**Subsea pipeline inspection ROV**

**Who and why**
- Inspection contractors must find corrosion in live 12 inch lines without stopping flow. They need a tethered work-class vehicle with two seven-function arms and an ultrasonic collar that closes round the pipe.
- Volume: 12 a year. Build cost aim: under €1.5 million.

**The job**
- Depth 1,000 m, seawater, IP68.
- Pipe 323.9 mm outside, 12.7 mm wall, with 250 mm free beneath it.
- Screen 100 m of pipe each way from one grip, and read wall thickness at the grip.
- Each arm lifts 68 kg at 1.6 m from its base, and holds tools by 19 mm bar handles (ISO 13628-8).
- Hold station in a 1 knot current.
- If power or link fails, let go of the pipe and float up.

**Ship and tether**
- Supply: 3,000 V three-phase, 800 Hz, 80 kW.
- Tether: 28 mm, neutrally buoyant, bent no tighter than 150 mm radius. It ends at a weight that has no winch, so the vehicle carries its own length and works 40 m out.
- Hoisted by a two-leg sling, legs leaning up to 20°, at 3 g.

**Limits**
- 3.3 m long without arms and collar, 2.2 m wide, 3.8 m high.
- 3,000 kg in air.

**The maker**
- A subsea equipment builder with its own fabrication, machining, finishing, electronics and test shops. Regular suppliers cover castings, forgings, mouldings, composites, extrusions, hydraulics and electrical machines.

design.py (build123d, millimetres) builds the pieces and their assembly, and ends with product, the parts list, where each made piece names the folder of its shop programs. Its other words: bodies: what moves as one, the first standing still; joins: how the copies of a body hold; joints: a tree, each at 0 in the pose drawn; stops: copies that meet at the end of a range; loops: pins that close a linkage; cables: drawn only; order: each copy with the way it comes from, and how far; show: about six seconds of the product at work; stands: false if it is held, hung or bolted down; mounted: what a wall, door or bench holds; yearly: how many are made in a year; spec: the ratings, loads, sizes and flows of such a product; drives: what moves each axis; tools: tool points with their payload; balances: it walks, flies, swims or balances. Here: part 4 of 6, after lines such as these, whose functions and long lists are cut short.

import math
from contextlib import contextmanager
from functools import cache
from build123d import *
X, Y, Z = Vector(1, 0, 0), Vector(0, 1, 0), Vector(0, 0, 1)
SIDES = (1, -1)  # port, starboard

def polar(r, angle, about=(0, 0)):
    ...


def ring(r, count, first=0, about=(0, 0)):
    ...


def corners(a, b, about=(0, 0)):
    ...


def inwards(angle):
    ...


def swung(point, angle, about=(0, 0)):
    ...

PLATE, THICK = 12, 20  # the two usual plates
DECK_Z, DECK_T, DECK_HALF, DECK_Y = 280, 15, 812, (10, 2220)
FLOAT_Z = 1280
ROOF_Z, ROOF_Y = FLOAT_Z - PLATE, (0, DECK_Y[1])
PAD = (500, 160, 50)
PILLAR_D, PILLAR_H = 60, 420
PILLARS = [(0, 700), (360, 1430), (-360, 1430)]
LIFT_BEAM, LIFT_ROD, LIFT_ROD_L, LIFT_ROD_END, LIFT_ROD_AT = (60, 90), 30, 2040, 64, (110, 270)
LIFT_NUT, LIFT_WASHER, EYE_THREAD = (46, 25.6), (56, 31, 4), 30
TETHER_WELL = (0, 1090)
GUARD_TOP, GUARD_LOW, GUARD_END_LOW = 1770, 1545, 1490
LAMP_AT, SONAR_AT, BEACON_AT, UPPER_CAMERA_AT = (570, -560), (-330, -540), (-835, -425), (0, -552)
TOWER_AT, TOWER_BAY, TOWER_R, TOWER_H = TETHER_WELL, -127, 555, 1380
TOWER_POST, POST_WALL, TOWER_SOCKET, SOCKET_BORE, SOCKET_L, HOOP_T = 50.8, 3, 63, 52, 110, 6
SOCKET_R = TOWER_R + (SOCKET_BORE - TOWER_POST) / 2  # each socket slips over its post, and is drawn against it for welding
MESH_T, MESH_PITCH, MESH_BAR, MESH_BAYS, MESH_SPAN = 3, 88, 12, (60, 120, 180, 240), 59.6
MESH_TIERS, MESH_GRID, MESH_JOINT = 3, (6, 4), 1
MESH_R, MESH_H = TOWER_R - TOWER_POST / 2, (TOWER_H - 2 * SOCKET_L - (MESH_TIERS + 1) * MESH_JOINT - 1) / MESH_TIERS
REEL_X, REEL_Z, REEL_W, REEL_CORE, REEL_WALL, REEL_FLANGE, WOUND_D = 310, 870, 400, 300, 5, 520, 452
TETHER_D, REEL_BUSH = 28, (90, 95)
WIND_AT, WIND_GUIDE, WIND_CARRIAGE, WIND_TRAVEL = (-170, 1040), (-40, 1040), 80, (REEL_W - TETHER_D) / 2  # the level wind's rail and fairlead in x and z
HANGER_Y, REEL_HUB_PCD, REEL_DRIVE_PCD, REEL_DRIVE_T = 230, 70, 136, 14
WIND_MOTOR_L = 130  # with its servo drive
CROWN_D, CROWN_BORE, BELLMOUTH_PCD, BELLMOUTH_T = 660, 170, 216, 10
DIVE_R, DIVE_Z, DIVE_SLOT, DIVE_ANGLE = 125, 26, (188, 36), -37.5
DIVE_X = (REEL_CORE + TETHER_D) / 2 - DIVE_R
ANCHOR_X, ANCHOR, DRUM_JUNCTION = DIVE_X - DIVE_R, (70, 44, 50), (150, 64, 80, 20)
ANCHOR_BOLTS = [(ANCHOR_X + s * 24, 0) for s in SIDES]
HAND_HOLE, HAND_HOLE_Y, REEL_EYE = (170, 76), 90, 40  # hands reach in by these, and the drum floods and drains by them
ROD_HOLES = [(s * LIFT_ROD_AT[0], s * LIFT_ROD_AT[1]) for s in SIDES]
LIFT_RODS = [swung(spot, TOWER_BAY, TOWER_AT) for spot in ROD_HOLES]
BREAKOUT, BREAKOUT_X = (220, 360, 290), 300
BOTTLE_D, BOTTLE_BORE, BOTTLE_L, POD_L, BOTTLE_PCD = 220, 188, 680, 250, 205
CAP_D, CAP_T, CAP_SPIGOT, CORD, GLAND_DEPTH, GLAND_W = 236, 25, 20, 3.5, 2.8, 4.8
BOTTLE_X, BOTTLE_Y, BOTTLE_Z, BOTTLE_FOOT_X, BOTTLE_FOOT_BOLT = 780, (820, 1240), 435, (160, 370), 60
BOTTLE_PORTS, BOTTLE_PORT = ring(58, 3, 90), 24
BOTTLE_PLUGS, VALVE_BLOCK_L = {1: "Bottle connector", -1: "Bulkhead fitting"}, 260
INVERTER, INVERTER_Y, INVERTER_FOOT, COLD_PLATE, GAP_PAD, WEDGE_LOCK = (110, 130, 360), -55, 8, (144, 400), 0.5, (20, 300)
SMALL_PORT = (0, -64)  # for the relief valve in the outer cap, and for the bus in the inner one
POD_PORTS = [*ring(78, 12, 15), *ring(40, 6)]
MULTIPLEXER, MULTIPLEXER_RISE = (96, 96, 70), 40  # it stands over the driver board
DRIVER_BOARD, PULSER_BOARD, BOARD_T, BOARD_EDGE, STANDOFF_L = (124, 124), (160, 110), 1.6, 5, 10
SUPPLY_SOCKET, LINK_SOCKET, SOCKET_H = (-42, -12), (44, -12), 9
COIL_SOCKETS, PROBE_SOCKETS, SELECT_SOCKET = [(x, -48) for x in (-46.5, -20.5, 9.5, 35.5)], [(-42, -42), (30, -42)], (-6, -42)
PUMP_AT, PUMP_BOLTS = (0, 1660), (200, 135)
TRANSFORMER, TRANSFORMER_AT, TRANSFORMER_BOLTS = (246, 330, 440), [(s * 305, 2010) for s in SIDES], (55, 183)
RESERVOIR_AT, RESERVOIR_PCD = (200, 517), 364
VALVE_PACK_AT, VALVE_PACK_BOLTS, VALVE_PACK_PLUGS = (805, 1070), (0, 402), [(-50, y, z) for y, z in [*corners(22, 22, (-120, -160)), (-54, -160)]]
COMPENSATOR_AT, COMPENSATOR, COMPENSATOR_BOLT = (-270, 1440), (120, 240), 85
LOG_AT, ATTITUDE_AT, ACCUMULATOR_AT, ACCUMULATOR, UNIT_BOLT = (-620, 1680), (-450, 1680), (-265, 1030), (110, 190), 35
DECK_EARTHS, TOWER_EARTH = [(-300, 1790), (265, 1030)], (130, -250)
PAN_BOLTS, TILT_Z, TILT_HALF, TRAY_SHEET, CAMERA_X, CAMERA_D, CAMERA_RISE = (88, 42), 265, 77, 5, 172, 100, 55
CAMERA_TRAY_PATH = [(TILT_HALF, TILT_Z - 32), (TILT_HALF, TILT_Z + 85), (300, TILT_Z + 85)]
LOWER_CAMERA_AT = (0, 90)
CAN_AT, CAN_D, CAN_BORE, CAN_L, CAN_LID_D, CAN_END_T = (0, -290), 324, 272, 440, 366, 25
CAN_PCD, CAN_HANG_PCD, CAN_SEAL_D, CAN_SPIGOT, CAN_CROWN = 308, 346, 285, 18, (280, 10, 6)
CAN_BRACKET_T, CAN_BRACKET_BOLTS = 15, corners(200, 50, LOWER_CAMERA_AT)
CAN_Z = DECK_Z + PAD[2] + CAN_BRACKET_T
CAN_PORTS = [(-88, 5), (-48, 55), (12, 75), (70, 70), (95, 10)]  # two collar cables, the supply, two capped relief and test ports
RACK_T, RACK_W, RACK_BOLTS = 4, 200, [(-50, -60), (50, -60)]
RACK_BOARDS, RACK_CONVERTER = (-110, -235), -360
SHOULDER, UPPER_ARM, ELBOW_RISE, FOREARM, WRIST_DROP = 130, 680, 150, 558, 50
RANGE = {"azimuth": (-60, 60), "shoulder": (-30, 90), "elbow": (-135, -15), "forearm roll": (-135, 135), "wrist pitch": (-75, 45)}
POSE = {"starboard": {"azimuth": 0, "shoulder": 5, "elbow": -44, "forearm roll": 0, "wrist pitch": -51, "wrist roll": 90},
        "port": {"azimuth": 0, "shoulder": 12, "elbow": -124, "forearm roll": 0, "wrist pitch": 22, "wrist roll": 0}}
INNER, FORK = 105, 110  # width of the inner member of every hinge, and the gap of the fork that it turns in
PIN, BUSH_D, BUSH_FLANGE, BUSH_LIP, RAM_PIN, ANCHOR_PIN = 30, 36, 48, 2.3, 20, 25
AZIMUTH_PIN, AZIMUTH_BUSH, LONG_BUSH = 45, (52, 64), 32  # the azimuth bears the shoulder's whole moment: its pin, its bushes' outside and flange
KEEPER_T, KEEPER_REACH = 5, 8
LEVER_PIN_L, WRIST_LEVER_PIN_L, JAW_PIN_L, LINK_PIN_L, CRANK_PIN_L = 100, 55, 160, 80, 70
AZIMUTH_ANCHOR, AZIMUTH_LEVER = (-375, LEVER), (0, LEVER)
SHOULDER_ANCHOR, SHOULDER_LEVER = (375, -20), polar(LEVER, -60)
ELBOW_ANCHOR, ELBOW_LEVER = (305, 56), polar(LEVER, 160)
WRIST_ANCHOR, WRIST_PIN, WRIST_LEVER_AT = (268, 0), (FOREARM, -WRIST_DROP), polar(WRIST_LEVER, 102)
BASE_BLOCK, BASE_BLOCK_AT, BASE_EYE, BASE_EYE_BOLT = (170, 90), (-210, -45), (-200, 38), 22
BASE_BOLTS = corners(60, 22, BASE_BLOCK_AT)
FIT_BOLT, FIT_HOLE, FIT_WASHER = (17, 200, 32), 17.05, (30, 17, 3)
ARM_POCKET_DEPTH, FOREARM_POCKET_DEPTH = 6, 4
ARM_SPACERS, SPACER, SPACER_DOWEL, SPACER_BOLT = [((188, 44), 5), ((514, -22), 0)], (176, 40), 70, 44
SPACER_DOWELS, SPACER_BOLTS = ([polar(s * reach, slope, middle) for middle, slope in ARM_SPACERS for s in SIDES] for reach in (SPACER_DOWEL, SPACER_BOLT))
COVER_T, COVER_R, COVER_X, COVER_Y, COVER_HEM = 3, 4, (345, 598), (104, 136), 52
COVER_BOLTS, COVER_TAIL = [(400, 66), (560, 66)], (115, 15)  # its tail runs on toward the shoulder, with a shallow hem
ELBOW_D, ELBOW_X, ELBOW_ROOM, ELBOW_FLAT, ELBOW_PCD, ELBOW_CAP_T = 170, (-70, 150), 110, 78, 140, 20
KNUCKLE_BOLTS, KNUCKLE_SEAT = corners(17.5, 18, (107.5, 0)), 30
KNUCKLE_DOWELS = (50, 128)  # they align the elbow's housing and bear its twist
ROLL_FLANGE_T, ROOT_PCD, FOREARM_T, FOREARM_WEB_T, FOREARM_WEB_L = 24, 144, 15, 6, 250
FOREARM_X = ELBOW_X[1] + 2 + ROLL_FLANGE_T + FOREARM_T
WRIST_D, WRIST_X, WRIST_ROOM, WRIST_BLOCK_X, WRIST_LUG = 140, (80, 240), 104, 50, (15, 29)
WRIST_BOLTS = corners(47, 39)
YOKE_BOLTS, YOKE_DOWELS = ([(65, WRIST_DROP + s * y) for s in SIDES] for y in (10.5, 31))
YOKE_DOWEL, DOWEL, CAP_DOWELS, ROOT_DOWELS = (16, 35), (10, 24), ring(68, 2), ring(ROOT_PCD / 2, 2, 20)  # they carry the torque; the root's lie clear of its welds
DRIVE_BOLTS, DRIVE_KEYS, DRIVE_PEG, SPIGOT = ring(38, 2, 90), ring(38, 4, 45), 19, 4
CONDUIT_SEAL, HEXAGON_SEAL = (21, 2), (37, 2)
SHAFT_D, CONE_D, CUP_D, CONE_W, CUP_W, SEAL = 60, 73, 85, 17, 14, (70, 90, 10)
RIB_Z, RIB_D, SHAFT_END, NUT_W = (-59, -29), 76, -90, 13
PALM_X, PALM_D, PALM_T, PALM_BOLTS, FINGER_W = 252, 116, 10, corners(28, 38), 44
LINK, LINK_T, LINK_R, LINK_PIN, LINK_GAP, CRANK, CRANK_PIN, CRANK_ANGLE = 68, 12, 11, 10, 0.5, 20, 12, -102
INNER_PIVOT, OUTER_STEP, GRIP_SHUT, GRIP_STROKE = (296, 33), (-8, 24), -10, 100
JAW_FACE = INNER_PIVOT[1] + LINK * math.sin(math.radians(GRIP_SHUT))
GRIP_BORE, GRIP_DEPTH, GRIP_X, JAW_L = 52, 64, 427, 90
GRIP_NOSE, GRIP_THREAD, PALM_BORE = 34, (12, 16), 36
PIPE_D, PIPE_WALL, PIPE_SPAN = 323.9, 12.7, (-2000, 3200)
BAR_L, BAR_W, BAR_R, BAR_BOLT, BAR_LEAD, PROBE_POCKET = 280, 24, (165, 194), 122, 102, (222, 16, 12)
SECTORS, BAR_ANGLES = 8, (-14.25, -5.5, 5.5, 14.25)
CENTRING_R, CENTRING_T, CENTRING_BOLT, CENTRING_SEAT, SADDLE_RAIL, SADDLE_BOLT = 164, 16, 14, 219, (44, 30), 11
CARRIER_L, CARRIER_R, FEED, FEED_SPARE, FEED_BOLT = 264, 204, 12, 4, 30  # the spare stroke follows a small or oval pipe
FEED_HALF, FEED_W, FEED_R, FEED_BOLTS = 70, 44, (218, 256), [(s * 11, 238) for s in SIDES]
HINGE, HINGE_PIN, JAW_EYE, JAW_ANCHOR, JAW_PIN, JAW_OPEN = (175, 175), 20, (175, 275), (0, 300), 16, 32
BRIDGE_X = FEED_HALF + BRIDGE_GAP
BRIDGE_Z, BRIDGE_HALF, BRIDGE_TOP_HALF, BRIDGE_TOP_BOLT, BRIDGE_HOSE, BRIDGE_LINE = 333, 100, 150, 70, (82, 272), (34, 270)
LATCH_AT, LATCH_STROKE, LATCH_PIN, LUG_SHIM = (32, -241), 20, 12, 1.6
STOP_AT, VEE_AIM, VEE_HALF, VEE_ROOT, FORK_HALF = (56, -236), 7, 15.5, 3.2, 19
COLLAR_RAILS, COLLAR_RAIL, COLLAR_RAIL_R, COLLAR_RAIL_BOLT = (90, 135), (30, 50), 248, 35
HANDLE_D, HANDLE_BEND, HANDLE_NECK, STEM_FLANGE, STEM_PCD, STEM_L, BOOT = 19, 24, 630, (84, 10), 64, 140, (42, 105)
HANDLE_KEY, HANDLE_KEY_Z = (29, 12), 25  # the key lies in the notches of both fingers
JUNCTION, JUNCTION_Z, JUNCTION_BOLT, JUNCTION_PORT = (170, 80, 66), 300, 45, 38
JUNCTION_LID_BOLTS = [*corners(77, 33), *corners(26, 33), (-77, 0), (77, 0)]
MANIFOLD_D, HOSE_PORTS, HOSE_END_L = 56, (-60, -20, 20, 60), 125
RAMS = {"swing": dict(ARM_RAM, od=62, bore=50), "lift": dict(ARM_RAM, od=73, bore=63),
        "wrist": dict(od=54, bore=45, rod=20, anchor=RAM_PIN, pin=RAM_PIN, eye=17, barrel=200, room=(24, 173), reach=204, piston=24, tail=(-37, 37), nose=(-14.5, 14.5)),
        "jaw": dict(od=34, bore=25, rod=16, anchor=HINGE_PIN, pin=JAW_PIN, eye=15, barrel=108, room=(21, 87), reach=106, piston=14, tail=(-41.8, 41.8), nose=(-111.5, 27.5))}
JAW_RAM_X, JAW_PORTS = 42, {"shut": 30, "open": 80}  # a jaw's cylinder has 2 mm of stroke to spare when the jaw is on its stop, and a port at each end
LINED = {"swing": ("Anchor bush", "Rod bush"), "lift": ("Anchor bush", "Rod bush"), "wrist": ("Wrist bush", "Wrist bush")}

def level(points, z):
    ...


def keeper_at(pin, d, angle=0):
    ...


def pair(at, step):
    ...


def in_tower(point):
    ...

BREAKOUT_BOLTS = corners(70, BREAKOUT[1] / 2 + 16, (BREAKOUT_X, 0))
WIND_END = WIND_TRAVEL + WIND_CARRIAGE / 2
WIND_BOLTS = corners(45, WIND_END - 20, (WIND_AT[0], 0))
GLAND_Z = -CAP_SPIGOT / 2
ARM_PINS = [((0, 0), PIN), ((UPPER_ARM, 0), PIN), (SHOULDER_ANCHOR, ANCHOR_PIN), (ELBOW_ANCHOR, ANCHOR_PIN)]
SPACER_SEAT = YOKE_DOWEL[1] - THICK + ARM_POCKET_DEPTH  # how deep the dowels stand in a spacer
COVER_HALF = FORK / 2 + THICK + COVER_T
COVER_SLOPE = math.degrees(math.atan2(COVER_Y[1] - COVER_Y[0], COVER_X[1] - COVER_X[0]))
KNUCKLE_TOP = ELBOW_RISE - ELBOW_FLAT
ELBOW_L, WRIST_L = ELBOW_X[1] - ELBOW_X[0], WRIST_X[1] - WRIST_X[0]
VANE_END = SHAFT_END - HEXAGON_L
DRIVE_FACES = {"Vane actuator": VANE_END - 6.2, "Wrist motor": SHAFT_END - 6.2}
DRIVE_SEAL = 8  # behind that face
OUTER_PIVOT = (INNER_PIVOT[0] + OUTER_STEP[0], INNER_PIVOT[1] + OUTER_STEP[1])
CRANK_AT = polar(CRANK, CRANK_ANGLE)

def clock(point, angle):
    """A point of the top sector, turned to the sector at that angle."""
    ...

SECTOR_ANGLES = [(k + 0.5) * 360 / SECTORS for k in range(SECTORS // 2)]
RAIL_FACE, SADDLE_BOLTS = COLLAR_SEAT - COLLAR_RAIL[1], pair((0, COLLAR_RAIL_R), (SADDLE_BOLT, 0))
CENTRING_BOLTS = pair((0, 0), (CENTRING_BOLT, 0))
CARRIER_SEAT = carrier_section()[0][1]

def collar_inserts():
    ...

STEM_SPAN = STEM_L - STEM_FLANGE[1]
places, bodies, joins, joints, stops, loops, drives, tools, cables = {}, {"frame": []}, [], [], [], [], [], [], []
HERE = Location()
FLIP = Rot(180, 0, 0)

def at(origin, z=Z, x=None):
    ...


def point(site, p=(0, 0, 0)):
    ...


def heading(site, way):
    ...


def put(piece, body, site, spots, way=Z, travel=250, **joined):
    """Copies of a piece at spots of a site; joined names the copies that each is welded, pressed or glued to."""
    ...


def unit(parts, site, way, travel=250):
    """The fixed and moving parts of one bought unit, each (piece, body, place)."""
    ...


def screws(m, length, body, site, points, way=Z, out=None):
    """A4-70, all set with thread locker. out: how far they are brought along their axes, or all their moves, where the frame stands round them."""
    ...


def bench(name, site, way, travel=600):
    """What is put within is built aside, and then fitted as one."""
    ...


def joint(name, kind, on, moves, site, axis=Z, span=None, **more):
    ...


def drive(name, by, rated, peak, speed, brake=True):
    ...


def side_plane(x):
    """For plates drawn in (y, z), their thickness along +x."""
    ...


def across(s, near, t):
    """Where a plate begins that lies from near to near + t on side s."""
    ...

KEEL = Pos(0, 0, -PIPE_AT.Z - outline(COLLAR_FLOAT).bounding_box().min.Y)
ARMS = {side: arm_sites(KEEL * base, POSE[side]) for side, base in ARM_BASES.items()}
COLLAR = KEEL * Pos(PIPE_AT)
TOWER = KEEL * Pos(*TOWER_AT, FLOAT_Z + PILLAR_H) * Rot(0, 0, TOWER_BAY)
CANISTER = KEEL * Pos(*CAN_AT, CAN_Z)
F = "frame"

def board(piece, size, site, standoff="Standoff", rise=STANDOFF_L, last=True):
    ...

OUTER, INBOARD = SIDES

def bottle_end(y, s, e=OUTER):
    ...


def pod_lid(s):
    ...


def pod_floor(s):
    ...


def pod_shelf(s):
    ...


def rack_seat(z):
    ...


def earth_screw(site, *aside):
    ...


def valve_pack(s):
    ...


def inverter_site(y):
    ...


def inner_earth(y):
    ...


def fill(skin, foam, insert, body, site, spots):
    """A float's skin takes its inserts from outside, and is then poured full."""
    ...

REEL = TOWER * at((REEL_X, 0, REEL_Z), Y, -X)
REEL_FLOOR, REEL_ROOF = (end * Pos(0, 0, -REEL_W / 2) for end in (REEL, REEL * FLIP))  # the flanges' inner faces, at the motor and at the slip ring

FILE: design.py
def fit_tower():
    with bench("tower", TOWER, Z):
        base = put("Tower base", F, TOWER, HERE)
        top_z, posts, low, high = PLATE + TOWER_H, [], [], []
        for k, (middle, spot) in enumerate(zip(ring(TOWER_R, 6, 30), ring(SOCKET_R, 6, 30))):
            with bench(f"tower post {k + 1}", TOWER, Z):
                posts += put("Tower post", F, TOWER, Pos(*middle, PLATE + 10))
                low += put("Tower socket", F, TOWER, Pos(*spot, PLATE), -Z, weld=posts[-1:] + base)
                high += put("Tower socket", F, TOWER, Pos(*spot, top_z - SOCKET_L), weld=posts[-1:])
        for z, sockets in ((PLATE, low), (top_z - SOCKET_L, high)):
            put("Tower hoop", F, TOWER, Pos(0, 0, z + 15), Z, TOWER_H, weld=sockets)
        for bay in MESH_BAYS:
            tiers = [Pos(0, 0, PLATE + SOCKET_L + MESH_JOINT + k * (MESH_H + MESH_JOINT)) * Rot(0, 0, bay) for k in range(MESH_TIERS)]
            put("Mesh panel", F, TOWER, tiers, inwards(bay), weld=posts[bay // 60 - 1:bay // 60 + 1])
        with bench("tower top", TOWER, Z, 700):
            top = put("Tower top", F, TOWER, Pos(0, 0, top_z), weld=high)
            put("Tower crown", F, TOWER, Pos(0, 0, top_z + PLATE), weld=top)
            hangers = put("Reel hanger", F, REEL, [Pos(0, 0, across(s, HANGER_Y, PLATE)) for s in SIDES], -Y, weld=top)
        for s, hanger in zip(SIDES, hangers):
            put("Reel bush", F, REEL, Pos(0, 0, across(s, HANGER_Y, PLATE)), -s * Z, 40, press=[hanger])
    screws(16, 45, F, TOWER, level(map(in_tower, PILLARS), PLATE), out=[Z * 200, X * 1200])
    winder = unit([("Level wind", F, TOWER), ("Level wind carriage", "fairlead", TOWER)], TOWER, [-Z * 640, X * 350, -Y * 1000])
    screws(10, 20, F, TOWER, level(WIND_BOLTS, top_z - 10), -Z, [-Z * 120, X * 700])
    joint("level wind", "slide", F, "fairlead", TOWER * Pos(WIND_AT[0], 0, WIND_AT[1]), Y, (-WIND_TRAVEL, WIND_TRAVEL))
    drive("level wind", winder, 1500, 2000, 15)
    crown = TOWER * Pos(0, 0, 2 * PLATE + TOWER_H + THICK)
    put("Bellmouth", F, crown, HERE)
    screws(8, 25, F, crown, level(ring(BELLMOUTH_PCD / 2, 4, 45), BELLMOUTH_T))
    earth_screw(TOWER * Pos(*TOWER_EARTH, PLATE), Vector(*polar(900, 15)))
    put("Breakout box", F, TOWER, Pos(BREAKOUT_X, 0, PLATE), [Z * 100, X * 500])
    screws(10, 20, F, TOWER, level(BREAKOUT_BOLTS, PLATE + 8), out=[Z * 350, X * 600])
    with bench("reel", TOWER, X):
        barrel = put("Reel barrel", "reel", REEL, Pos(0, 0, -REEL_W / 2) * Rot(0, 0, DIVE_ANGLE))
        flanges = [put("Reel flange", "reel", REEL, Pos(0, 0, across(s, REEL_W / 2, PLATE)), s * Z, weld=barrel) for s in SIDES]
        for piece, wall, middle, length in (("Tether clamp", REEL_FLOOR, ANCHOR_X, 55), ("Drum junction", REEL_ROOF, (DRUM_JUNCTION[1] - DRUM_JUNCTION[0]) / 2, 25)):
            put(piece, "reel", wall, HERE, [Z * 20, Vector(-middle, HAND_HOLE_Y), -Z * 200])
            screws(8, length, "reel", wall, level(ANCHOR_BOLTS, -PLATE), -Z)
        put("Wound tether", "reel", REEL, Pos(0, 0, -REEL_W / 2), "wound")
    for s, end, flange, name in zip(SIDES, (REEL, REEL * FLIP), flanges, ("Slip ring", "Reel motor")):
        site = end * Pos(0, 0, HANGER_Y + PLATE)
        parts = unit([(name, F, site), (f"{name} hub", "reel", site)], TOWER, [Y * s * 44, -X * 150, -Z * 400, -Y * s * 350, X * 800])
        joins.append([parts[1], *flange, "press"])  # by four pegs
        for e in SIDES:
            inboard = site.inverse() * TOWER
            moves = [heading(inboard, move) for move in (Y * s * 28, X * e * 30, -Z * 400, -Y * s * 290, X * 600)]
            screws(10, 25, F, site, [(*spot, REEL_DRIVE_T) for spot in ring(REEL_DRIVE_PCD / 2, 4, 45) if spot[0] * e < 0], out=moves)
    joint("tether reel", "hinge", F, "reel", REEL)
    drive("tether reel", ["Reel motor-1", "Reel motor hub-1"], 250, 340, 180)
    fit_hoist(crown)


def fit_hoist(crown):
    """A nut under the tower's top locks each eye on the crown, in line with the other, and so keeps its rod from turning; two jammed nuts bear under the beam."""
    under, aim = ROOF_Z - LIFT_BEAM[1], math.degrees(math.atan2(*LIFT_ROD_AT[::-1]))
    for x, y in ROD_HOLES:
        put("Nut M30", F, crown, Pos(x, y, -THICK - PLATE) * FLIP, [-Z * 130, X * (150 - x), -Y * y, X * 800])
    put("Lift rod", F, KEEL, [Pos(*spot, under - LIFT_ROD_END) for spot in LIFT_RODS], Z, LIFT_ROD_L + 50)
    put("Eye nut", F, crown, [Pos(*spot) * Rot(0, 0, aim) for spot in ROD_HOLES], Z, 60)
    put("Washer M30", F, KEEL, [Pos(*spot, under) * FLIP for spot in LIFT_RODS], -Z, 80)
    for k in range(2):
        put("Nut M30", F, KEEL, [Pos(*spot, under - LIFT_WASHER[2] - k * LIFT_NUT[1]) * FLIP for spot in LIFT_RODS], -Z, 80)


CAMERAS = {"upper": KEEL * at((*UPPER_CAMERA_AT, GUARD_LOW), -Z, -X), "lower": KEEL * Pos(*LOWER_CAMERA_AT, CAN_Z)}


def camera_site(name, s):
    seat = CAMERA_TRAY_PATH[1][1]
    return CAMERAS[name] * (Pos(s * CAMERA_X, 0, seat) if name == "lower" else Pos(s * CAMERA_X, 0, seat - TRAY_SHEET) * Rot(0, 180, 0))


def fit_cameras():
    for name, site in CAMERAS.items():
        pan, tilt = f"{name} camera head", f"{name} cameras"
        base, head, shaft = unit([("Pan base", F, site), ("Pan head", pan, site), ("Tilt shaft", tilt, site)], site, Z, 160)
        screws(8, 20, F, site, level(corners(*PAN_BOLTS), 10), out=390)
        for s in SIDES:
            wing = site * Rot(0, 0, 90 - 90 * s)
            put("Camera tray", tilt, wing, HERE, X, 100)
            screws(6, 16, tilt, wing, [(TILT_HALF + TRAY_SHEET, y, TILT_Z) for y in (-13, 13)], X)
            put("Camera", tilt, camera_site(name, s), HERE, -Y, 300)
            screws(6, 16, tilt, camera_site(name, s), [(0, y, -TRAY_SHEET) for y in (-16, 16)], -Z)
        joint(f"{name} pan", "hinge", F, pan, site, Z, (-90, 90))
        joint(f"{name} tilt", "hinge", pan, tilt, site * Pos(0, 0, TILT_Z), X, (-45, 45))
        drive(f"{name} pan", [base, head], 40, 55, 30)
        drive(f"{name} tilt", [head, shaft], 40, 55, 30)


def fit_canister():
    put("Canister bracket", F, KEEL, Pos(0, 0, DECK_Z + PAD[2]), -Y, 400)
    screws(12, 35, F, KEEL, level(CAN_BRACKET_BOLTS, CAN_Z))
    foot = CANISTER * Pos(0, 0, -CAN_L) * FLIP
    with bench("canister", CANISTER, Z, 520):
        put("Canister tube", F, CANISTER, Pos(0, 0, -CAN_L))
        for piece, end in (("Canister base", foot), ("Canister lid", CANISTER)):
            with bench(piece, end, Z):
                put(piece, F, end, HERE)
                put("Canister O-ring", F, end, Pos(0, 0, GLAND_DEPTH - CORD / 2), -Z, 40)
                put("Canister bore O-ring", F, end, Pos(0, 0, GLAND_Z), -Z, 40)
                if end is CANISTER:
                    put("Canister connector", F, end, [Pos(*spot, CAN_END_T + CAN_CROWN[1]) for spot in CAN_PORTS[:3]], Z, 40)
                    put("Capped port", F, end, [Pos(*spot, CAN_END_T + CAN_CROWN[1]) for spot in CAN_PORTS[3:]], Z, 40)
                    put("Board rack", F, end, HERE, -Z)
                    screws(6, 16, F, end, level(RACK_BOLTS, -CAN_SPIGOT - RACK_T), -Z)
                    for z in RACK_BOARDS:
                        board("Pulser board", PULSER_BOARD, rack_seat(z))
                    seat = rack_seat(RACK_CONVERTER)
                    put("Converter", F, seat, HERE)
                    screws(4, 8, F, seat, level(pair((0, 0), (70, 0)), RACK_T))
            screws(6, 30, F, end, level(ring(CAN_PCD / 2, 6), CAN_END_T - 7))
    screws(8, 30, F, CANISTER, level(ring(CAN_HANG_PCD / 2, 4, 45), CAN_END_T - 9), out=150)


RAM_SITES = {}


def ram(name, kind, on, moves, site, anchor, eye, way, travel=300):
    """A cylinder that lies in the site's x-y plane, from its anchor on one body to its eye on the next."""
    aim = Rot(0, 0, math.degrees(math.atan2(eye[1] - anchor[1], eye[0] - anchor[0])))
    tail, nose = site * Pos(*anchor[:2], 0) * aim, site * Pos(*eye[:2], 0) * aim
    RAM_SITES[name] = tail
    c, out = RAMS[kind], math.dist(anchor[:2], eye[:2])
    with bench(f"{name} cylinder", site, way, travel):
        parts = unit([(f"{kind.title()} cylinder", f"{name} barrel", tail), (f"{kind.title()} piston rod", f"{name} rod", nose)], site, way)
        if kind in LINED:
            for end in (tail, tail * FLIP):
                put(LINED[kind][0], f"{name} barrel", end, Pos(0, 0, c["tail"][0]), -Z, 50, press=parts[:1])
            put(LINED[kind][1], f"{name} rod", nose, Pos(0, 0, c["nose"][0]), Z, 50, press=parts[1:])
    joint(f"{name} cylinder swing", "hinge", on, f"{name} barrel", tail, Z, (-25, 25))
    joint(f"{name} cylinder stroke", "slide", f"{name} barrel", f"{name} rod", tail, X, (c["room"][0] + c["reach"] - out, c["room"][1] + c["reach"] - c["piston"] - out))
    loops.append({"between": [f"{name} rod", moves], "at": point(nose), "axis": heading(site, Z)})
    return parts


def pin(piece, d, body, site, spot, top, angle=0):
    """A flanged pin from +z, and the screw that keeps it."""
    put(piece, body, site, Pos(*spot, top) * Rot(0, 0, angle), Z, 200)
    screws(5, 16, body, site, [(*keeper_at(spot, d, angle), top + KEEPER_T)])


def bushes(piece, body, site, seats):
    for end, seat in zip((site, site * FLIP), seats):
        put(piece, body, end, Pos(0, 0, INNER / 2), Z, 40, press=[seat])


def roll_joint(outer, inner, site, pieces):
    """A housing with its seal, two bearings, shaft and lock nut; z = 0 is its mouth."""
    housing = put(pieces[0], outer, site, HERE)
    front = unit([("Bearing cup", outer, site * Pos(0, 0, RIB_Z[1])), ("Bearing cone", inner, site * Pos(0, 0, RIB_Z[1]))], site, Z, 60)
    put("Shaft seal", outer, site, Pos(0, 0, -SEAL[2]), Z, 40, press=housing)
    shaft = put(pieces[1], inner, site, HERE)
    back = site * Pos(0, 0, RIB_Z[0]) * FLIP
    rear = unit([("Bearing cup", outer, back), ("Bearing cone", inner, back)], site, -Z)
    put("Lock nut", inner, site, Pos(0, 0, RIB_Z[0] - CONE_W - NUT_W), -Z)
    joins.extend([part, seat, "press"] for bearing in (front, rear) for part, seat in zip(bearing, housing + shaft))
    return housing, shaft


def roll_drive(name, outer, inner, site, turning, seal, face_seal, end):
    """An actuator with the O-rings that keep the sea from the bearings; its shaft meets the joint's at z = end."""
    parts = unit([(name, outer, site), (f"{name} shaft", inner, turning)], site, Z)
    put(seal, outer, site, Pos(0, 0, DRIVE_FACES[name] - DRIVE_SEAL), Z, 60)
    put(face_seal, inner, site, Pos(0, 0, end - CONDUIT_SEAL[1] / 4), Z, 40)
    return parts


def grip_angle(gap):
    return math.degrees(math.asin((JAW_FACE + gap / 2 - INNER_PIVOT[1]) / LINK))


def crank_x(gap):
    return swung(CRANK_AT, grip_angle(gap), INNER_PIVOT)[0]


GRIP_GAP = {"port": 0, "starboard": HANDLE_D + 0.1}


def finger_bushes(body, site, spots, seat):
    for s in SIDES:
        put("Finger bush", body, site, [at((*spot, s * FINGER_W / 2), -s * Z) for spot in spots], s * Z, 40, press=seat)


def fit_gripper(side):
    site, hand, head, gap = ARMS[side]["hand"], f"{side} hand", f"{side} crosshead", GRIP_GAP[side]
    axial = lambda x: site * at((x, 0, 0), X, -Z)
    with bench(f"{side} palm", site, X):  # the palm's ears keep the crosshead from turning, while the piston is screwed into it from behind
        palm = put("Palm", hand, site, HERE)
        finger_bushes(hand, site, [(x, s * y) for x, y in (INNER_PIVOT, OUTER_PIVOT) for s in SIDES], palm)
        put("Crosshead", head, site, Pos(crank_x(gap), 0, 0), X)
        parts = unit([("Grip cylinder", hand, axial(PALM_X)), ("Grip piston", head, axial(crank_x(gap) - GRIP_NOSE))], site, -X)
    screws(8, 20, hand, site, [(PALM_X + PALM_T, y, z) for y, z in PALM_BOLTS], X)
    joint(f"{side} grip", "slide", hand, head, site * Pos(crank_x(gap), 0, 0), X, (0, crank_x(GRIP_STROKE) - crank_x(gap)))
    drive(f"{side} grip", parts, 27000, 30000, 8)  # at the rod; 4400 N at each finger
    tools.append({"on": f"Palm-{len(places['Palm'])}", "at": point(site, (GRIP_X, 0, 0)), "payload_kg": 68})
    angle, face = grip_angle(gap), FINGER_W / 2 + LINK_GAP
    for k, half in enumerate((site, site * FLIP), 1):
        finger = f"{side} finger {k}"
        tip = half * Pos(*polar(LINK, angle, INNER_PIVOT), 0)
        shoe, seat = f"{side} shoe {k}", half * Pos(*swung(CRANK_AT, angle, INNER_PIVOT), 0)
        put("Crank shoe", shoe, seat, Pos(0, 0, -FINGER_W / 2), Z, 80)
        joint(shoe, "slide", head, shoe, seat, Y, (-2, 2))
        with bench(finger, tip, Y, 80):
            finger_bushes(finger, tip, [(0, 0), OUTER_STEP], put("Finger", finger, tip, HERE))
        for piece, pivot in (("Inner link", INNER_PIVOT), ("Outer link", OUTER_PIVOT)):
            body, link = f"{side} {piece.lower()} {k}", half * Pos(*pivot, 0) * Rot(0, 0, angle)
            lower = put(piece, body, link, Pos(0, 0, -face - LINK_T), -Z, 60)
            pins = put("Link pin", body, link, [Pos(x, 0, -LINK_PIN_L / 2) for x in (0, LINK)], Z, 90, press=lower)
            if pivot is INNER_PIVOT:
                pins += put("Crank pin", body, link, Pos(*CRANK_AT, -CRANK_PIN_L / 2), Z, 90, press=lower)
                loops.append({"between": [shoe, body], "at": point(seat), "axis": heading(link, Z)})
                joint(body, "hinge", hand, body, link, Z, (-15, 50))
                joint(finger, "hinge", body, finger, tip, Z, (-50, 15))
            else:
                joint(body, "hinge", hand, body, link, Z, (-15, 50))
                loops.append({"between": [body, finger], "at": point(link, (LINK, 0, 0)), "axis": heading(link, Z)})
            put(piece, body, link, Pos(0, 0, face), Z, 60, press=pins)
            for x, dowel in zip((0, LINK), pins):
                for s in SIDES:
                    put("Pin cap", body, link, at((x, 0, s * (face + LINK_T)), s * Z), s * Z, 20, press=[dowel])


def spacer_screws(body, site, s):
    """The rear spacer's heads bear on a plate's face, the front one's on the floors of its pockets."""
    for length, spots, sunk in ((40, SPACER_BOLTS[:2], 0), (35, SPACER_BOLTS[2:], ARM_POCKET_DEPTH)):
        screws(10, length, body, site, level(spots, s * (FORK / 2 + THICK - sunk)), s * Z)


def fit_arm(side):
    base, turret, upper, elbow, fore, wrist, hand = ARMS[side].values()
    T, U, E, R, W, H = (f"{side} {link}" for link in list(ARMS[side])[1:])
    seen = lambda site, other, p: tuple((site.inverse() * other * Pos(*p, 0)).position)
    shoulder_eye = seen(upper, turret * Pos(SHOULDER, 0, 0) * Rot(90, 0, 0), SHOULDER_LEVER)
    outside, by = FORK / 2 + THICK, {}
    with bench(f"{side} arm", base, X):
        put("Base plate", F, base, Pos(0, 0, -outside))
        put("Base block", F, base, Pos(*BASE_BLOCK_AT, -FORK / 2))
        with bench(T, base, Z):
            core = put("Turret", T, turret, HERE)
            bushes("Azimuth bush", T, turret, core * 2)
            bushes("Long bush", T, upper, core * 2)
        by["azimuth"] = ram(f"{side} azimuth", "swing", F, T, base, AZIMUTH_ANCHOR, seen(base, turret, AZIMUTH_LEVER), Y)
        put("Lever pin", T, turret, Pos(*AZIMUTH_LEVER, -LEVER_PIN_L / 2), press=core)
        with bench(f"{side} base top", base, Z):
            put("Base plate", F, base, Pos(0, 0, FORK / 2))
            put("Lifting eye", F, base, at((BASE_EYE[0] - THICK / 2, BASE_EYE[1], outside), X, Y))
            screws(8, 35, F, base, level(pair(BASE_EYE, (0, BASE_EYE_BOLT)), FORK / 2), -Z)
        pin("Azimuth pin", AZIMUTH_PIN, F, base, (0, 0), outside)
        pin("Anchor pin", ANCHOR_PIN, F, base, AZIMUTH_ANCHOR, outside)
        by["shoulder"] = ram(f"{side} shoulder", "lift", U, T, upper, SHOULDER_ANCHOR, shoulder_eye, X)
        put("Lever pin", T, upper, Pos(*shoulder_eye[:2], -LEVER_PIN_L / 2), press=core)
        put("Upper arm back plate", U, upper, Pos(0, 0, -outside), -Z)
        for k, (middle, slope) in enumerate(ARM_SPACERS, 1):
            seat = upper * Pos(*middle) * Rot(0, 0, slope)
            with bench(f"{side} spacer {k}", seat, Z, 200):
                spacer = put("Arm spacer", U, seat, Pos(0, 0, -FORK / 2))
                for s in SIDES:
                    put("Yoke dowel", U, seat, [at((e * SPACER_DOWEL, 0, s * (FORK / 2 - SPACER_SEAT)), s * Z) for e in SIDES], s * Z, 40, press=spacer)
        spacer_screws(U, upper, -1)
        with bench(E, upper, Z):
            site = elbow * at((ELBOW_X[1], ELBOW_RISE, 0), X, -Z)
            housing, shaft = roll_joint(E, R, site, ("Elbow housing", "Forearm shaft"))
            put("Dowel", E, site, [Pos(*spot, -ELBOW_L - DOWEL[1] / 2) for spot in CAP_DOWELS], -Z, 40, press=housing)
            put("Dowel", R, fore, [at((FOREARM_X - FOREARM_T - DOWEL[1] / 2, y, z), X) for y, z in ROOT_DOWELS], X, 40, press=shaft)
            with bench(f"{side} elbow cap", site, -Z):
                put("Elbow cap", E, site, Pos(0, 0, -ELBOW_L))
                by["forearm roll"] = roll_drive("Vane actuator", E, R, site, site, "Elbow O-ring", "Hexagon O-ring", VANE_END)
                screws(8, 40, E, site, level(DRIVE_BOLTS, -ELBOW_L - ELBOW_CAP_T), -Z)
            screws(8, 35, E, site, level(ring(ELBOW_PCD / 2, 4, 45), -ELBOW_L - ELBOW_CAP_T), -Z)
            put("Yoke dowel", E, elbow, [at((x, KNUCKLE_TOP + YOKE_DOWEL[1] / 2, 0), -Y) for x in KNUCKLE_DOWELS], -Y, 40, press=housing)
            knuckle = put("Elbow knuckle", E, elbow, HERE, -Y)
            screws(12, 60, E, elbow, [(x, KNUCKLE_SEAT, z) for x, z in KNUCKLE_BOLTS], -Y)
            bushes("Long bush", E, elbow, knuckle * 2)
            by["elbow"] = ram(f"{side} elbow", "lift", U, E, upper, ELBOW_ANCHOR, seen(upper, elbow, ELBOW_LEVER), -X)
            put("Lever pin", E, elbow, Pos(*ELBOW_LEVER, -LEVER_PIN_L / 2), press=knuckle)
        put("Upper arm plate", U, upper, Pos(0, 0, FORK / 2))
        spacer_screws(U, upper, 1)
        for spot, d in ARM_PINS:
            pin("Pivot pin" if d == PIN else "Anchor pin", d, U, upper, spot, outside, 180 * (spot[0] == UPPER_ARM))
        put("Arm cover", U, upper, Pos(COVER_X[0], COVER_Y[0], 0) * Rot(0, 0, COVER_SLOPE), Y, 100)
        for s in SIDES:
            screws(5, 16, U, upper, level(COVER_BOLTS, s * COVER_HALF), s * Z)
        with bench(R, fore, X):  # TIG-welded
            root = put("Forearm root", R, fore, at((FOREARM_X - FOREARM_T, 0, 0), X, Y))
            cheeks = [put("Forearm side", R, fore, Pos(0, 0, across(s, INNER / 2 - FOREARM_T, FOREARM_T)), s * Z, weld=root)[0] for s in SIDES]
            for s in SIDES:
                put("Forearm web", R, fore, at((FOREARM_X + FOREARM_WEB_L / 2, s * (INNER / 2 - FOREARM_WEB_T), 0), s * Y, X), s * Y, weld=cheeks)
            bushes("Pivot bush", R, fore * Pos(*WRIST_PIN, 0), cheeks)
        screws(10, 35, R, fore, [(FOREARM_X, y, z) for y, z in ring(ROOT_PCD / 2, 4)], X)
        with bench(W, fore, X):
            site = wrist * at((WRIST_X[1], WRIST_DROP, 0), X, -Z)
            turning = hand * at((WRIST_X[1], 0, 0), X, -Z)
            _, shaft = roll_joint(W, H, site, ("Wrist housing", "Wrist shaft"))
            places["Wrist shaft"][-1] = turning
            with bench(f"{side} wrist block", site, -Z):
                lugs = put("Wrist block", W, wrist, HERE)
                by["wrist roll"] = roll_drive("Wrist motor", W, H, site, turning, "Wrist O-ring", "Conduit O-ring", SHAFT_END)
                screws(8, 50, W, wrist, [(WRIST_BLOCK_X, WRIST_DROP + y, z) for z, y in DRIVE_BOLTS], -X)
                for s in SIDES:
                    put("Yoke dowel", W, wrist, [at((*spot, s * (outside - 1)), -s * Z) for spot in YOKE_DOWELS], s * Z, 40, press=lugs)
            joins.append([by["wrist roll"][1], *shaft, "press"])
            screws(8, 45, W, wrist, [(WRIST_BLOCK_X, WRIST_DROP + y, z) for y, z in WRIST_BOLTS], -X)
            fit_gripper(side)
            by["wrist pitch"] = ram(f"{side} wrist pitch", "wrist", R, W, fore, WRIST_ANCHOR, seen(fore, wrist, WRIST_LEVER_AT), -X)
            put("Wrist lever pin", W, wrist, Pos(*WRIST_LEVER_AT, -WRIST_LEVER_PIN_L / 2), press=lugs)
        pin("Forearm pin", RAM_PIN, R, fore, WRIST_ANCHOR, INNER / 2)
        for s in SIDES:
            put("Wrist yoke", W, wrist, Pos(0, 0, across(s, FORK / 2, THICK)), s * Z)
            screws(12, 40, W, wrist, level(YOKE_BOLTS, s * outside), s * Z)
        pin("Pivot pin", PIN, W, wrist, (0, 0), outside)
    washer, clear = FIT_WASHER[2], [Z * 235, X * 220, Z * 350]
    put("Washer M16", F, base, [Pos(*spot, outside) for spot in BASE_BOLTS], clear)
    put("Fitted bolt", F, base, [Pos(*spot, outside + washer) for spot in BASE_BOLTS], clear)
    put("Washer M16", F, base, [Pos(*spot, -outside - DECK_T) * FLIP for spot in BASE_BOLTS], -Z, 50)
    put("Nut M16", F, base, [Pos(*spot, -outside - DECK_T - washer) * FLIP for spot in BASE_BOLTS], -Z, 50)
    for (name, rating), on, moves, site, axis in zip(ARM_RATINGS.items(), (F, T, U, E, R, W), (T, U, E, R, W, H), (turret, upper, elbow, fore, wrist, hand), (Z, Z, Z, X, Z, X)):
        joint(f"{side} {name}", "hinge", on, moves, site, axis, name in RANGE and [end - POSE[side][name] for end in RANGE[name]])
        drive(f"{side} {name}", by[name], *rating)


# N m rated and peak, and degrees a second, at 207 bar. The elbow's valve is limited to its peak, to spare the forearm's shaft.
# A cylinder's torque follows its lever, and is about half its peak at the ends of the swing: rated is nine tenths of the mean
ARM_RATINGS = {"azimuth": (1650, 2350, 30), "shoulder": (4000, 5450, 30), "elbow": (2700, 3000, 45), "forearm roll": (1100, 1150, 60), "wrist pitch": (1250, 1700, 60), "wrist roll": (170, 205, 180)}
BRIDGE = "starboard finger 1"
SECTOR_SITES, STOP_PINS = {}, []


def probe_sector(body, site, angle, strip, way):
    """A feed cylinder with its carrier and four probe bars."""
    number = len(SECTOR_SITES) + 1
    sector, moves = site * Rot(-angle, 0, 0) * Rot(0, 0, 180 * (body == "front jaw")), f"probes {number}"
    SECTOR_SITES[number] = body, sector
    with bench(moves, site, way, 110):
        parts = unit([("Feed cylinder", body, sector), ("Feed ram", moves, sector)], sector, Z)
        put("Probe carrier", moves, sector, HERE, -Z)
        screws(6, 20, moves, sector, level(pair((0, 0), (FEED_BOLT, 0)), CARRIER_SEAT), -Z)
        for lean in BAR_ANGLES:
            seat = sector * Rot(-lean, 0, 0)
            bar = put("Probe bar", moves, seat, HERE, X, 300)
            put(strip, moves, seat, HERE, -Z, 30, glue=bar)
            screws(6, 25, moves, seat, level(pair((0, 0), (BAR_BOLT, 0)), CARRIER_R))
    joint(f"probe feed {number}", "slide", body, moves, sector * Pos(0, 0, CARRIER_R), Z, (-FEED_SPARE, FEED))
    drive(f"probe feed {number}", parts, 800, 1000, 4, False)


def cheek_screws(length, body, site, spots, x):
    for s in SIDES:
        screws(8, length, body, site, [(s * x, y, z) for y, z in spots], s * X)


def centring_bar(body, site):
    put("Centring bar", body, site, HERE, -Z, 80)
    screws(6, 30, body, site, level(CENTRING_BOLTS, CENTRING_SEAT), -Z, 90)


def fit_jaw(name, site):
    jaw, inward = f"{name} jaw", lambda angle: -Vector(0, *clock((0, 1), angle))
    outside = FEED_HALF + PLATE
    with bench(jaw, site, Y, 400):
        cheeks = []
        for s in SIDES:
            with bench(f"{jaw} cheek {s}", site, s * X):
                cheeks += put("Jaw cheek", jaw, site, side_plane(across(s, FEED_HALF, PLATE)))
                put("Hinge bush", jaw, site, at((s * outside, *HINGE), s * X), s * X, 30, press=cheeks[-1:])
                if name == "rear":
                    STOP_PINS.extend(put("Dowel", jaw, site, at((s * FEED_HALF, *STOP_AT), s * X), s * X, 40, press=cheeks[-1:]))
                    seat, latch = site * at((s * FEED_HALF, *LATCH_AT), s * X), f"latch {len(cheeks)}"
                    drive(latch, unit([("Latch cylinder", jaw, seat), ("Latch pin", latch + " pin", seat)], seat, -Z, 60), 2800, 3200, 10, False)
                    joint(latch, "slide", jaw, latch + " pin", seat, Z, (-LATCH_STROKE, 0))
        for angle in COLLAR_RAILS:
            put("Float rail", jaw, site * Rot(-angle, 0, 0), HERE)
        cheek_screws(30, jaw, site, [clock((0, COLLAR_RAIL_R), angle) for angle in COLLAR_RAILS], outside)
        by = ram(jaw, "jaw", BRIDGE, jaw, site * side_plane(JAW_RAM_X), JAW_ANCHOR, JAW_EYE, Y)
        put("Jaw pin", jaw, site, at((-JAW_PIN_L / 2, *JAW_EYE), X), X, press=cheeks)
        with bench(f"{jaw} float", site, X):
            fill("Collar float", "Collar foam", "Collar insert", jaw, site, collar_inserts())
        for angle in COLLAR_RAILS:
            screws(8, 80, jaw, site * Rot(-angle, 0, 0), level(pair((0, 0), (COLLAR_RAIL_BOLT, 0)), RAIL_FACE), -Z)
        for k, along in ((2, SECTOR_ANGLES[2]), (1, COLLAR_RAILS[0]), (3, COLLAR_RAILS[1])):
            probe_sector(jaw, site, SECTOR_ANGLES[k], "Normal probe strip" if name == "rear" and k < 3 else "Guided wave strip", inward(along))
            if name == "rear" or k < 3:
                cheek_screws(30, jaw, site, [clock(spot, SECTOR_ANGLES[k]) for spot in FEED_BOLTS], outside)
        for angle in COLLAR_RAILS:
            centring_bar(jaw, site * Rot(-angle, 0, 0))
    withdrawn = {f"probe feed {number}": FEED for number, (body, _) in SECTOR_SITES.items() if body == jaw}
    joint(jaw, "hinge", BRIDGE, jaw, site * Pos(0, *HINGE), X, (0, JAW_OPEN), after={"latch 1": -LATCH_STROKE, "latch 2": -LATCH_STROKE, **withdrawn})
    drive(jaw, by, 300, 340, 6)  # closing, at 70 bar


JUNCTION_SITE = COLLAR * at((BRIDGE_X + PLATE, 0, JUNCTION_Z), X, Y)
MANIFOLD_SITE = COLLAR * at((-BRIDGE_X - PLATE, 0, JUNCTION_Z), -X, -Y)
HOSE_ENDS = [MANIFOLD_SITE * at((x, MANIFOLD_D / 2 + 2, MANIFOLD_D / 2 + 12), Y, Z) for x in HOSE_PORTS]
COLLAR_PLUGS = [JUNCTION_SITE * at((s * JUNCTION_PORT, JUNCTION[1] / 2, JUNCTION[2] / 2 + 4), Y, X) for s in SIDES]


def fit_collar():
    outside, top = BRIDGE_X + PLATE, BRIDGE_Z + PLATE
    with bench("collar", COLLAR, [-Y * 200, -Z * 400]):
        spots = [clock(spot, s * SECTOR_ANGLES[0]) for s in SIDES for spot in FEED_BOLTS]
        for s in SIDES:
            probe_sector(BRIDGE, COLLAR, s * SECTOR_ANGLES[0], "Guided wave strip", Z)
        put("Saddle rail", BRIDGE, COLLAR, HERE)
        for s in SIDES:
            put("Spacer sleeve", BRIDGE, COLLAR, [at((s * FEED_HALF, y, z), s * X) for y, z in spots], s * X, 100)
            put("Bridge cheek", BRIDGE, COLLAR, side_plane(across(s, BRIDGE_X, PLATE)), s * X)
        cheek_screws(40, BRIDGE, COLLAR, spots, outside)
        cheek_screws(30, BRIDGE, COLLAR, SADDLE_BOLTS, outside)
        centring_bar(BRIDGE, COLLAR)
        fit_jaw("rear", COLLAR)
        fit_jaw("front", COLLAR * Rot(0, 0, 180))
        spots = [clock(spot, -SECTOR_ANGLES[-1]) for spot in FEED_BOLTS]
        for s, dowel, jaw in zip(SIDES, STOP_PINS, ("rear jaw", "front jaw")):  # the lugs' screws are tightened with the jaws shut, so that both vees seat
            put("Washer M8", "front jaw", COLLAR, [at((s * (FEED_HALF + PLATE), y, z), s * X) for y, z in spots], s * X, 100)
            lug = put("Latch lug", "front jaw", COLLAR, side_plane(across(s, FEED_HALF + PLATE + LUG_SHIM, PLATE)), s * X, 100)
            stops.append({"joint": jaw, "at": 0, "between": [dowel, *lug]})
        cheek_screws(40, "front jaw", COLLAR, spots, FEED_HALF + 2 * PLATE + LUG_SHIM)
        flat = COLLAR * side_plane(0)
        for s in SIDES:
            pin("Hinge pin", HINGE_PIN, BRIDGE, flat, (s * HINGE[0], HINGE[1]), outside, 90 + s * 50)
        pin("Hinge pin", HINGE_PIN, BRIDGE, flat, JAW_ANCHOR, outside, -90)
        put("Bridge top", BRIDGE, COLLAR, Pos(0, 0, BRIDGE_Z))
        screws(6, 25, BRIDGE, COLLAR, level(corners(BRIDGE_X + PLATE / 2, BRIDGE_TOP_BOLT), top))
        put("Junction box", BRIDGE, JUNCTION_SITE, HERE)
        screws(8, 20, BRIDGE, JUNCTION_SITE, level(pair((0, 0), (JUNCTION_BOLT, 0)), 10))
        put("Junction lid", BRIDGE, JUNCTION_SITE, Pos(0, 0, JUNCTION[2]))
        screws(5, 16, BRIDGE, JUNCTION_SITE, level(JUNCTION_LID_BOLTS, JUNCTION[2] + 5))
        put("Collar connector", BRIDGE, HERE, COLLAR_PLUGS, Z, 40)
        put("Lock valve block", BRIDGE, MANIFOLD_SITE, HERE)
        screws(8, 80, BRIDGE, MANIFOLD_SITE, level(pair((0, 0), (JUNCTION_BOLT, 0)), MANIFOLD_D + 12))
        put("Hose end", BRIDGE, HERE, HOSE_ENDS, Z, 40)
        with bench("handle", COLLAR, Z):  # both ends are TIG-welded, and then swaged on the rope
            root = COLLAR * Pos(0, 0, top + STEM_FLANGE[1])
            flange = put("Handle flange", BRIDGE, COLLAR, Pos(0, 0, top))
            lower = put("Handle stem", BRIDGE, root, HERE, weld=flange)
            rope = put("Handle rope", BRIDGE, root, HERE, crimp=lower)
            with bench("fishtail", COLLAR, Z):
                upper = put("Handle stem", BRIDGE, root, Pos(0, 0, STEM_SPAN) * FLIP, crimp=rope)
                bars = put("Handle bar", BRIDGE, COLLAR, at((0, 0, HANDLE_NECK), X, Y), Y, weld=upper)
                bars += put("Handle bar", BRIDGE, COLLAR, at((0, 0, HANDLE_NECK), -X, -Y), -Y, weld=upper + bars)
                put("Handle key", BRIDGE, COLLAR, Pos(0, 0, HANDLE_NECK + HANDLE_KEY_Z), weld=bars)
            put("Handle boot", BRIDGE, root, HERE, "wound", glue=lower)
        screws(8, 20, BRIDGE, COLLAR, level(ring(STEM_PCD / 2, 4, 45), top + STEM_FLANGE[1]))
    joins.append([bars[0], bodies[BRIDGE][0], "clamp"])  # the grip cylinder squeezes it between both fingers, and its key lies in their notches
    put("Pipeline", F, COLLAR, at((PIPE_SPAN[0], 0, 0), X), X, -PIPE_SPAN[0] + 300)

# ---- Cables and hoses
JACKET, SHEATH, TETHER, EARTH = "black rubber", "#aeb3ba rubber", "#b8a818 rubber", "#5a9a30 rubber"


def via(*points, body=F, site=KEEL):
    return [(body, Vector(point(site, p)), None) for p in points]


def port(p, way, body=F, site=KEEL):
    """A point that a cable passes in a set direction: a plug, a gland or a hole."""
    return [(body, Vector(point(site, p)), Vector(heading(site, Vector(way).normalized())))]


def cable(d, *legs, finish=JACKET):
    route = [stop for leg in legs for stop in leg]
    spots = [p for _, p, _ in route]
    runs = [(b - a).normalized() for a, b in zip(spots, spots[1:])]
    ways = [way or (a + b).normalized() for (_, _, way), a, b in zip(route, [runs[0], *runs], [*runs, runs[-1]])]
    cables.append({"d": d, "finish": finish, "through": [[body, [round(v, 1) for v in p], [round(v, 3) for v in way]] for (body, p, _), way in zip(route, ways)]})


def bottle_plug(k, s, number, way, e=OUTER):
    """The side entry of an angled plug on a bottle's cap, left in the direction of the cap's x and y."""
    along = Vector(way).normalized()
    return port(Vector(*BOTTLE_PORTS[number], CAP_T + 19) + along * 26, along, site=bottle_end(BOTTLE_Y[k], s, e))


def over_cap(k, s):
    """From the upper plug of a bottle's outer cap, back over the bottle."""
    return bottle_plug(k, s, 0, Y) + port((s * 830, BOTTLE_Y[k], 610), Z) + via((s * 770, BOTTLE_Y[k], 685))


def pod_plug(s, number):
    return port((*POD_PORTS[number], CAP_T + 38), Z, site=pod_lid(s))


def inward(leg):
    return [(body, p, way and -way) for body, p, way in reversed(leg)]


# The pods' sockets for their supply, their fibre, the bus to the inverters and tool valves, four coils each of the valve pack, and the bus of the arm's sensors
POD_SUPPLY, POD_FIBRE, BOTTLE_LINKS, POD_COILS = {1: 15, -1: 12}, {1: 5, -1: 0}, {1: (6, 7), -1: (13, 14)}, (2, 16, 11, 17)
POD_SENSORS, POD_WIND, POD_REEL = {1: 9, -1: 15}, 8, 10
POD_USERS = {1: (0, 1, 3, 4, POD_WIND, POD_REEL), -1: (1, 3, 4, 5, 6, 7, 8, 9, 10)}


def well(x, y):
    return port((x, TETHER_WELL[1] + y, FLOAT_Z + PILLAR_H + 20), -Z) + port((x, TETHER_WELL[1] + y, ROOF_Z - 20), -Z)


def run_tether():
    top, side = PLATE + TOWER_H, HANGER_Y + PLATE + 60
    cable(TETHER_D, via((-260, 0, top + 900), site=TOWER), port((0, 0, top + 40), -Z, site=TOWER), port((0, 0, top - 40), -Z, site=TOWER), port((WIND_GUIDE[0], 0, WIND_GUIDE[1]), -Z, "fairlead", TOWER),
          port((*polar(WOUND_D / 2 + 13, -30), 0), Vector(*polar(1, -120)), site=REEL), finish="#4d5468 rubber")
    cable(TETHER_D, port((REEL_X, side, REEL_Z - 55), -Z, site=TOWER), via((REEL_X - 10, 260, 520), site=TOWER), port((BREAKOUT_X, 120, PLATE + BREAKOUT[2]), -Z, site=TOWER), finish=TETHER)
    motor = WIND_END + PLATE + WIND_MOTOR_L
    cable(8, pod_plug(1, POD_WIND), via((400, 1020, 760), (120, 1110, 1020)), inward(well(22, 16)), via((-40, 120, 330), (WIND_AT[0], 380, 700), (WIND_AT[0], motor + 60, WIND_AT[1] - 70), site=TOWER),
          port((WIND_AT[0], motor, WIND_AT[1]), -Y, site=TOWER))
    cable(8, pod_plug(1, POD_REEL), via((410, 1000, 730), (90, 1090, 980), (-20, 1102, 1130)), inward(well(-26, 12)), via((70, 90, 330), (200, 230, 520), site=TOWER),
          port((REEL_X - 39, side, REEL_Z - 39), (1, 0, 1), site=TOWER))
    for y, at_well in ((-12, (-12, 22)), (12, (6, 26))):
        cable(12, port((VALVE_PACK_AT[0] - 50, 1260 + y, ROOF_Z - 160), -X), via((420, 1290 + y, 1080), (90 + y, 1200 + y, 1065)), inward(well(*at_well)),
              via((80 + y, -110, 330), (260 + y, -side, 600), site=TOWER), port((REEL_X + y, -side, REEL_Z - 54), Z, site=TOWER))


def run_supply():
    breakout = lambda y: port((BREAKOUT_X - BREAKOUT[0] / 2, y, 150), -X, site=TOWER)
    tap = lambda x, y: port((x, y, DECK_Z + TRANSFORMER[2]), Z)
    cable(24, breakout(0), well(0, -14), via((0, 1250, 950), (-150, 1650, 960), (-290, 1900, 900)), inward(tap(-305, 2020)))
    cable(24, tap(-215, 1880), via((-150, 1790, 860), (150, 1790, 860)), inward(tap(215, 1880)))
    cable(16, tap(-395, 1880), via((-350, 1770, 790), (-200, 1670, 690)), port((-150, PUMP_AT[1], DECK_Z + 265), -Z))
    lug = lambda site, spot, way: port(Vector(*spot) + way.normalized() * 8 + Z * 4, -way, site=site)
    aft, amidships = ((*spot, DECK_Z) for spot in DECK_EARTHS)
    front = TRANSFORMER_AT[0][1] - TRANSFORMER[1] / 2
    cable(6, port((-300, front, DECK_Z + 70), -Y), lug(KEEL, aft, Vector(0, 1, 1)), finish=EARTH)
    cable(6, port((215, front, DECK_Z + 50), -Y), via((120, 1800, DECK_Z + 40), (-200, 1800, DECK_Z + 36)), lug(KEEL, aft, Vector(1, 0.2, 0.4)), finish=EARTH)
    cable(6, port((-180, PUMP_AT[1] + 60, DECK_Z + 30), (-1, 0.3, 0)), lug(KEEL, aft, Vector(1, -0.6, 0.3)), finish=EARTH)
    cable(6, port((BREAKOUT_X - BREAKOUT[0] / 2, -140, 70), -X, site=TOWER), lug(TOWER, (*TOWER_EARTH, PLATE), Vector(0, 1, 0.5)), finish=EARTH)
    cable(32, port((RESERVOIR_AT[0] + 80, RESERVOIR_AT[1], DECK_Z + 625), Z), via((230, 690, 1050), (240, 1020, 820), (260, 1480, 680)), port((260, PUMP_AT[1], DECK_Z + 225), -Z))
    for k, (y, s) in enumerate(zip(BOTTLE_Y, SIDES)):  # s: the side of its transformer, and its way to the middle between the bottles
        cable(6, inward(lug(bottle_end(y, 1, INBOARD), (0, 0, CAP_T), Vector(-s, 0.6, 0.1))), via((62, y + s * 130, 490), (130, y + s * 185, 380)), lug(KEEL, amidships, Vector(-1, -s * 0.3, 0.3)), finish=EARTH)
        for pole, e in zip((1, 2), SIDES):
            cable(16, tap(s * (290 + 30 * e), 1880), via((s * (230 + 20 * e), 1740, 790), (75 + 45 * s + 15 * e, 1500, 700), *[(110 + 15 * e, 1100, 690)][k:], (56, y + e * 125, 570 - 40 * e)),
                  inward(bottle_plug(k, 1, pole, (-e, 0.5, 0), INBOARD)))
        cable(20, port((190, PUMP_AT[1] - 75, DECK_Z + 130 + 40 * k), -Y), via((60, 1440, 590), (-250, 1330 - 200 * (1 - k), 620), (-560, y + 20, 610)), inward(over_cap(k, -1)))
        cable(20, bottle_plug(k, -1, 0, Y, INBOARD), via((-50 - 10 * k, y - 30, 680), (0, 720 + 30 * k, 930 + 40 * k), (95, 590, 1040 + 20 * k)), port((RESERVOIR_AT[0] - 80, RESERVOIR_AT[1] + s * 10, DECK_Z + 625), -Z))
    cable(12, bottle_plug(0, -1, 2, (1, 0.5, 0), INBOARD), via((-90, 990, 490), (-200, 1030, 560)), port((*ACCUMULATOR_AT, DECK_Z + ACCUMULATOR[1]), -Z))
    cable(12, port((*COMPENSATOR_AT, DECK_Z + COMPENSATOR[1]), Z), via((-190, 1430, 570), (-70, 1400, 490)), inward(bottle_plug(1, -1, 2, (1, 0.5, 0), INBOARD)))
    cable(12, bottle_plug(1, -1, 1, (-1, -0.5, 0), INBOARD), via((-56, 1030, 335), (-56, 840, 315)), inward(bottle_plug(0, -1, 1, (0.2, -1, 0), INBOARD)))
    for s in SIDES:
        cable(8, breakout(s * 40), well(s * 24, 0), via((s * 150, 1070, 1000), (s * 400, 960, 800)), inward(pod_plug(s, POD_FIBRE[s])))
        cable(12, tap(s * 360, 1930), via((s * 330, 1780, 900), (s * 300, 1300, 900), (s * 330, 1040, 800), (s * 440, 1010, 770)), inward(pod_plug(s, POD_SUPPLY[s])))
        pack = lambda y: port((s * (VALVE_PACK_AT[0] - 50), y, ROOF_Z - 160), s * X)
        cable(18, port((290, PUMP_AT[1] + s * 20, DECK_Z + 222), Z), via((210 + s * 90, 1570, 860), (s * 380, 1380, 1040)), pack(1360))
        cable(18, port((RESERVOIR_AT[0] - 80 + s * 10, RESERVOIR_AT[1], DECK_Z + 625), Z), via((70 + s * 60, 630, 1060), (s * 380, 790, 1080)), pack(820))
        for k, (number, spot) in enumerate(zip((*POD_COILS, POD_SENSORS[s]), VALVE_PACK_PLUGS)):
            cable(10, pod_plug(s, number), via((s * (530 + 14 * k), 1010, 930)), port(Vector(spot) - X * 38, X, site=valve_pack(s)))
        for k, (y, e) in enumerate(zip(BOTTLE_Y, SIDES)):
            cable(8, pod_plug(s, BOTTLE_LINKS[s][k]), via((s * 400, 1040 - e * 15, 680), (s * 60, 1030 - e * 20, 560), (s * 10, y + e * 70, 375)),
                  port((*SMALL_PORT, CAP_T + 38), -Z, site=bottle_end(y, s, INBOARD)))


def socket(site, size, spot):
    """The mouth of a socket on a board that stands on the site."""
    x, y = spot
    return port((x + 1.5, y - 1.5 + size[1] / 2 * (spot in (SUPPLY_SOCKET, LINK_SOCKET)), STANDOFF_L + BOARD_T + SOCKET_H), -Z, site=site)


def tail(site, spot, top, m, spigot):
    """The leads of a bulkhead connector, from the end of its stem to the inside of its lid."""
    return port((*spot, top - 1.2 * m), -Z, site=site) + port((*spot, -spigot - 4), -Z, site=site)


def run_inner_wiring():
    dive = [stop for angle in (-55, -95, -140, -180) for stop in port((*polar(DIVE_R, angle, (DIVE_X, 0)), DIVE_Z), Vector(*polar(1, angle - 90)), "reel", REEL_FLOOR)]
    cable(TETHER_D, dive, port((ANCHOR_X, ANCHOR[1] / 2, DIVE_Z), Y, "reel", REEL_FLOOR), port((-62, 105, DIVE_Z + 95), (0.2, -0.1, 1), "reel", REEL_FLOOR),
          port((0, 0, sum(DRUM_JUNCTION[2:])), -Z, "reel", REEL_ROOF), finish=TETHER)
    for y in BOTTLE_Y:
        room = (BOTTLE_L - INVERTER[2]) / 2 - CAP_SPIGOT
        leads = [(1, e, room, spot, BOTTLE_PORT) for e in SIDES for spot in BOTTLE_PORTS] + [(1, INBOARD, room, SMALL_PORT, 12)]
        cable(6, port((-30, 12, -INVERTER[2] / 2), -Z, site=inverter_site(y)), port((-6, 0, 6), (0.5, 0, -1), site=inner_earth(y)), finish=EARTH)
        room = BOTTLE_L - 2 * CAP_SPIGOT - VALVE_BLOCK_L
        piped = BOTTLE_PORTS[::2] if y == BOTTLE_Y[0] else BOTTLE_PORTS[:1]  # return and accumulator; the compensator's ports open into the bottle
        leads += [(-1, OUTER, 60, spot, BOTTLE_PORT) for spot in BOTTLE_PORTS] + [(-1, INBOARD, room, spot, BOTTLE_PORT) for spot in piped] + [(-1, INBOARD, room, SMALL_PORT, 12)]
        for s, e, gap, (a, b), m in leads:
            end, near = bottle_end(y, s, e), 0.6 if s > 0 else 0.85
            cable(m / 2, tail(end, (a, b), CAP_T, m, CAP_SPIGOT), port((near * a, near * b, -CAP_SPIGOT - gap), -Z, site=end))
    for s in SIDES:
        lead = lambda number: tail(pod_lid(s), POD_PORTS[number], CAP_T, 12, CAP_SPIGOT)
        top = MULTIPLEXER_RISE + MULTIPLEXER[2]
        face = lambda x, y: port((x, y, top), -Z, site=pod_shelf(s))

        def down(spot, *heights):
            """Beside the multiplexer, and in under it to a socket of the driver board."""
            x, y = 0.7 * spot[0], 72 if spot in (SUPPLY_SOCKET, LINK_SOCKET) else -72
            return [stop for z in (*heights, MULTIPLEXER_RISE + 6) for stop in port((x, y, z), -Z, site=pod_shelf(s))] + socket(pod_floor(s), DRIVER_BOARD, spot)

        for number in (POD_SUPPLY[s], POD_FIBRE[s], POD_SENSORS[s], *BOTTLE_LINKS[s], *POD_USERS[s]):
            cable(4, lead(number), face(*(0.55 * v for v in POD_PORTS[number])))
        for number, spot in zip(POD_COILS, COIL_SOCKETS):
            cable(4, lead(number), down(spot, top + 10))
        for spot in (SUPPLY_SOCKET, LINK_SOCKET):
            cable(4, port((0.7 * spot[0], MULTIPLEXER[1] / 2, top - 30), Y, site=pod_shelf(s)), down(spot))
    lead = lambda k: tail(CANISTER, CAN_PORTS[k], CAN_END_T + CAN_CROWN[1], 20, CAN_SPIGOT)
    converter = lambda x: port((x, 0, 28), -Z, site=rack_seat(RACK_CONVERTER))
    over = lambda z, spot, rise: via((spot[0], -rise, 62), site=rack_seat(z))
    cable(6, lead(2), over(RACK_CONVERTER, (40, 0), 50), converter(40))
    for k, z in enumerate(RACK_BOARDS):
        plug = lambda spot: socket(rack_seat(z), PULSER_BOARD, spot)
        cable(4, inward(converter(-40 + 12 * k)), over(z, SUPPLY_SOCKET, -75), plug(SUPPLY_SOCKET))
        cable(3, lead(2), over(z, LINK_SOCKET, -10), plug(LINK_SOCKET))
        for spot in (*PROBE_SOCKETS, SELECT_SOCKET):
            cable(5, lead(k), via((spot[0] - 12, 62, z + 62), site=CANISTER), plug(spot))
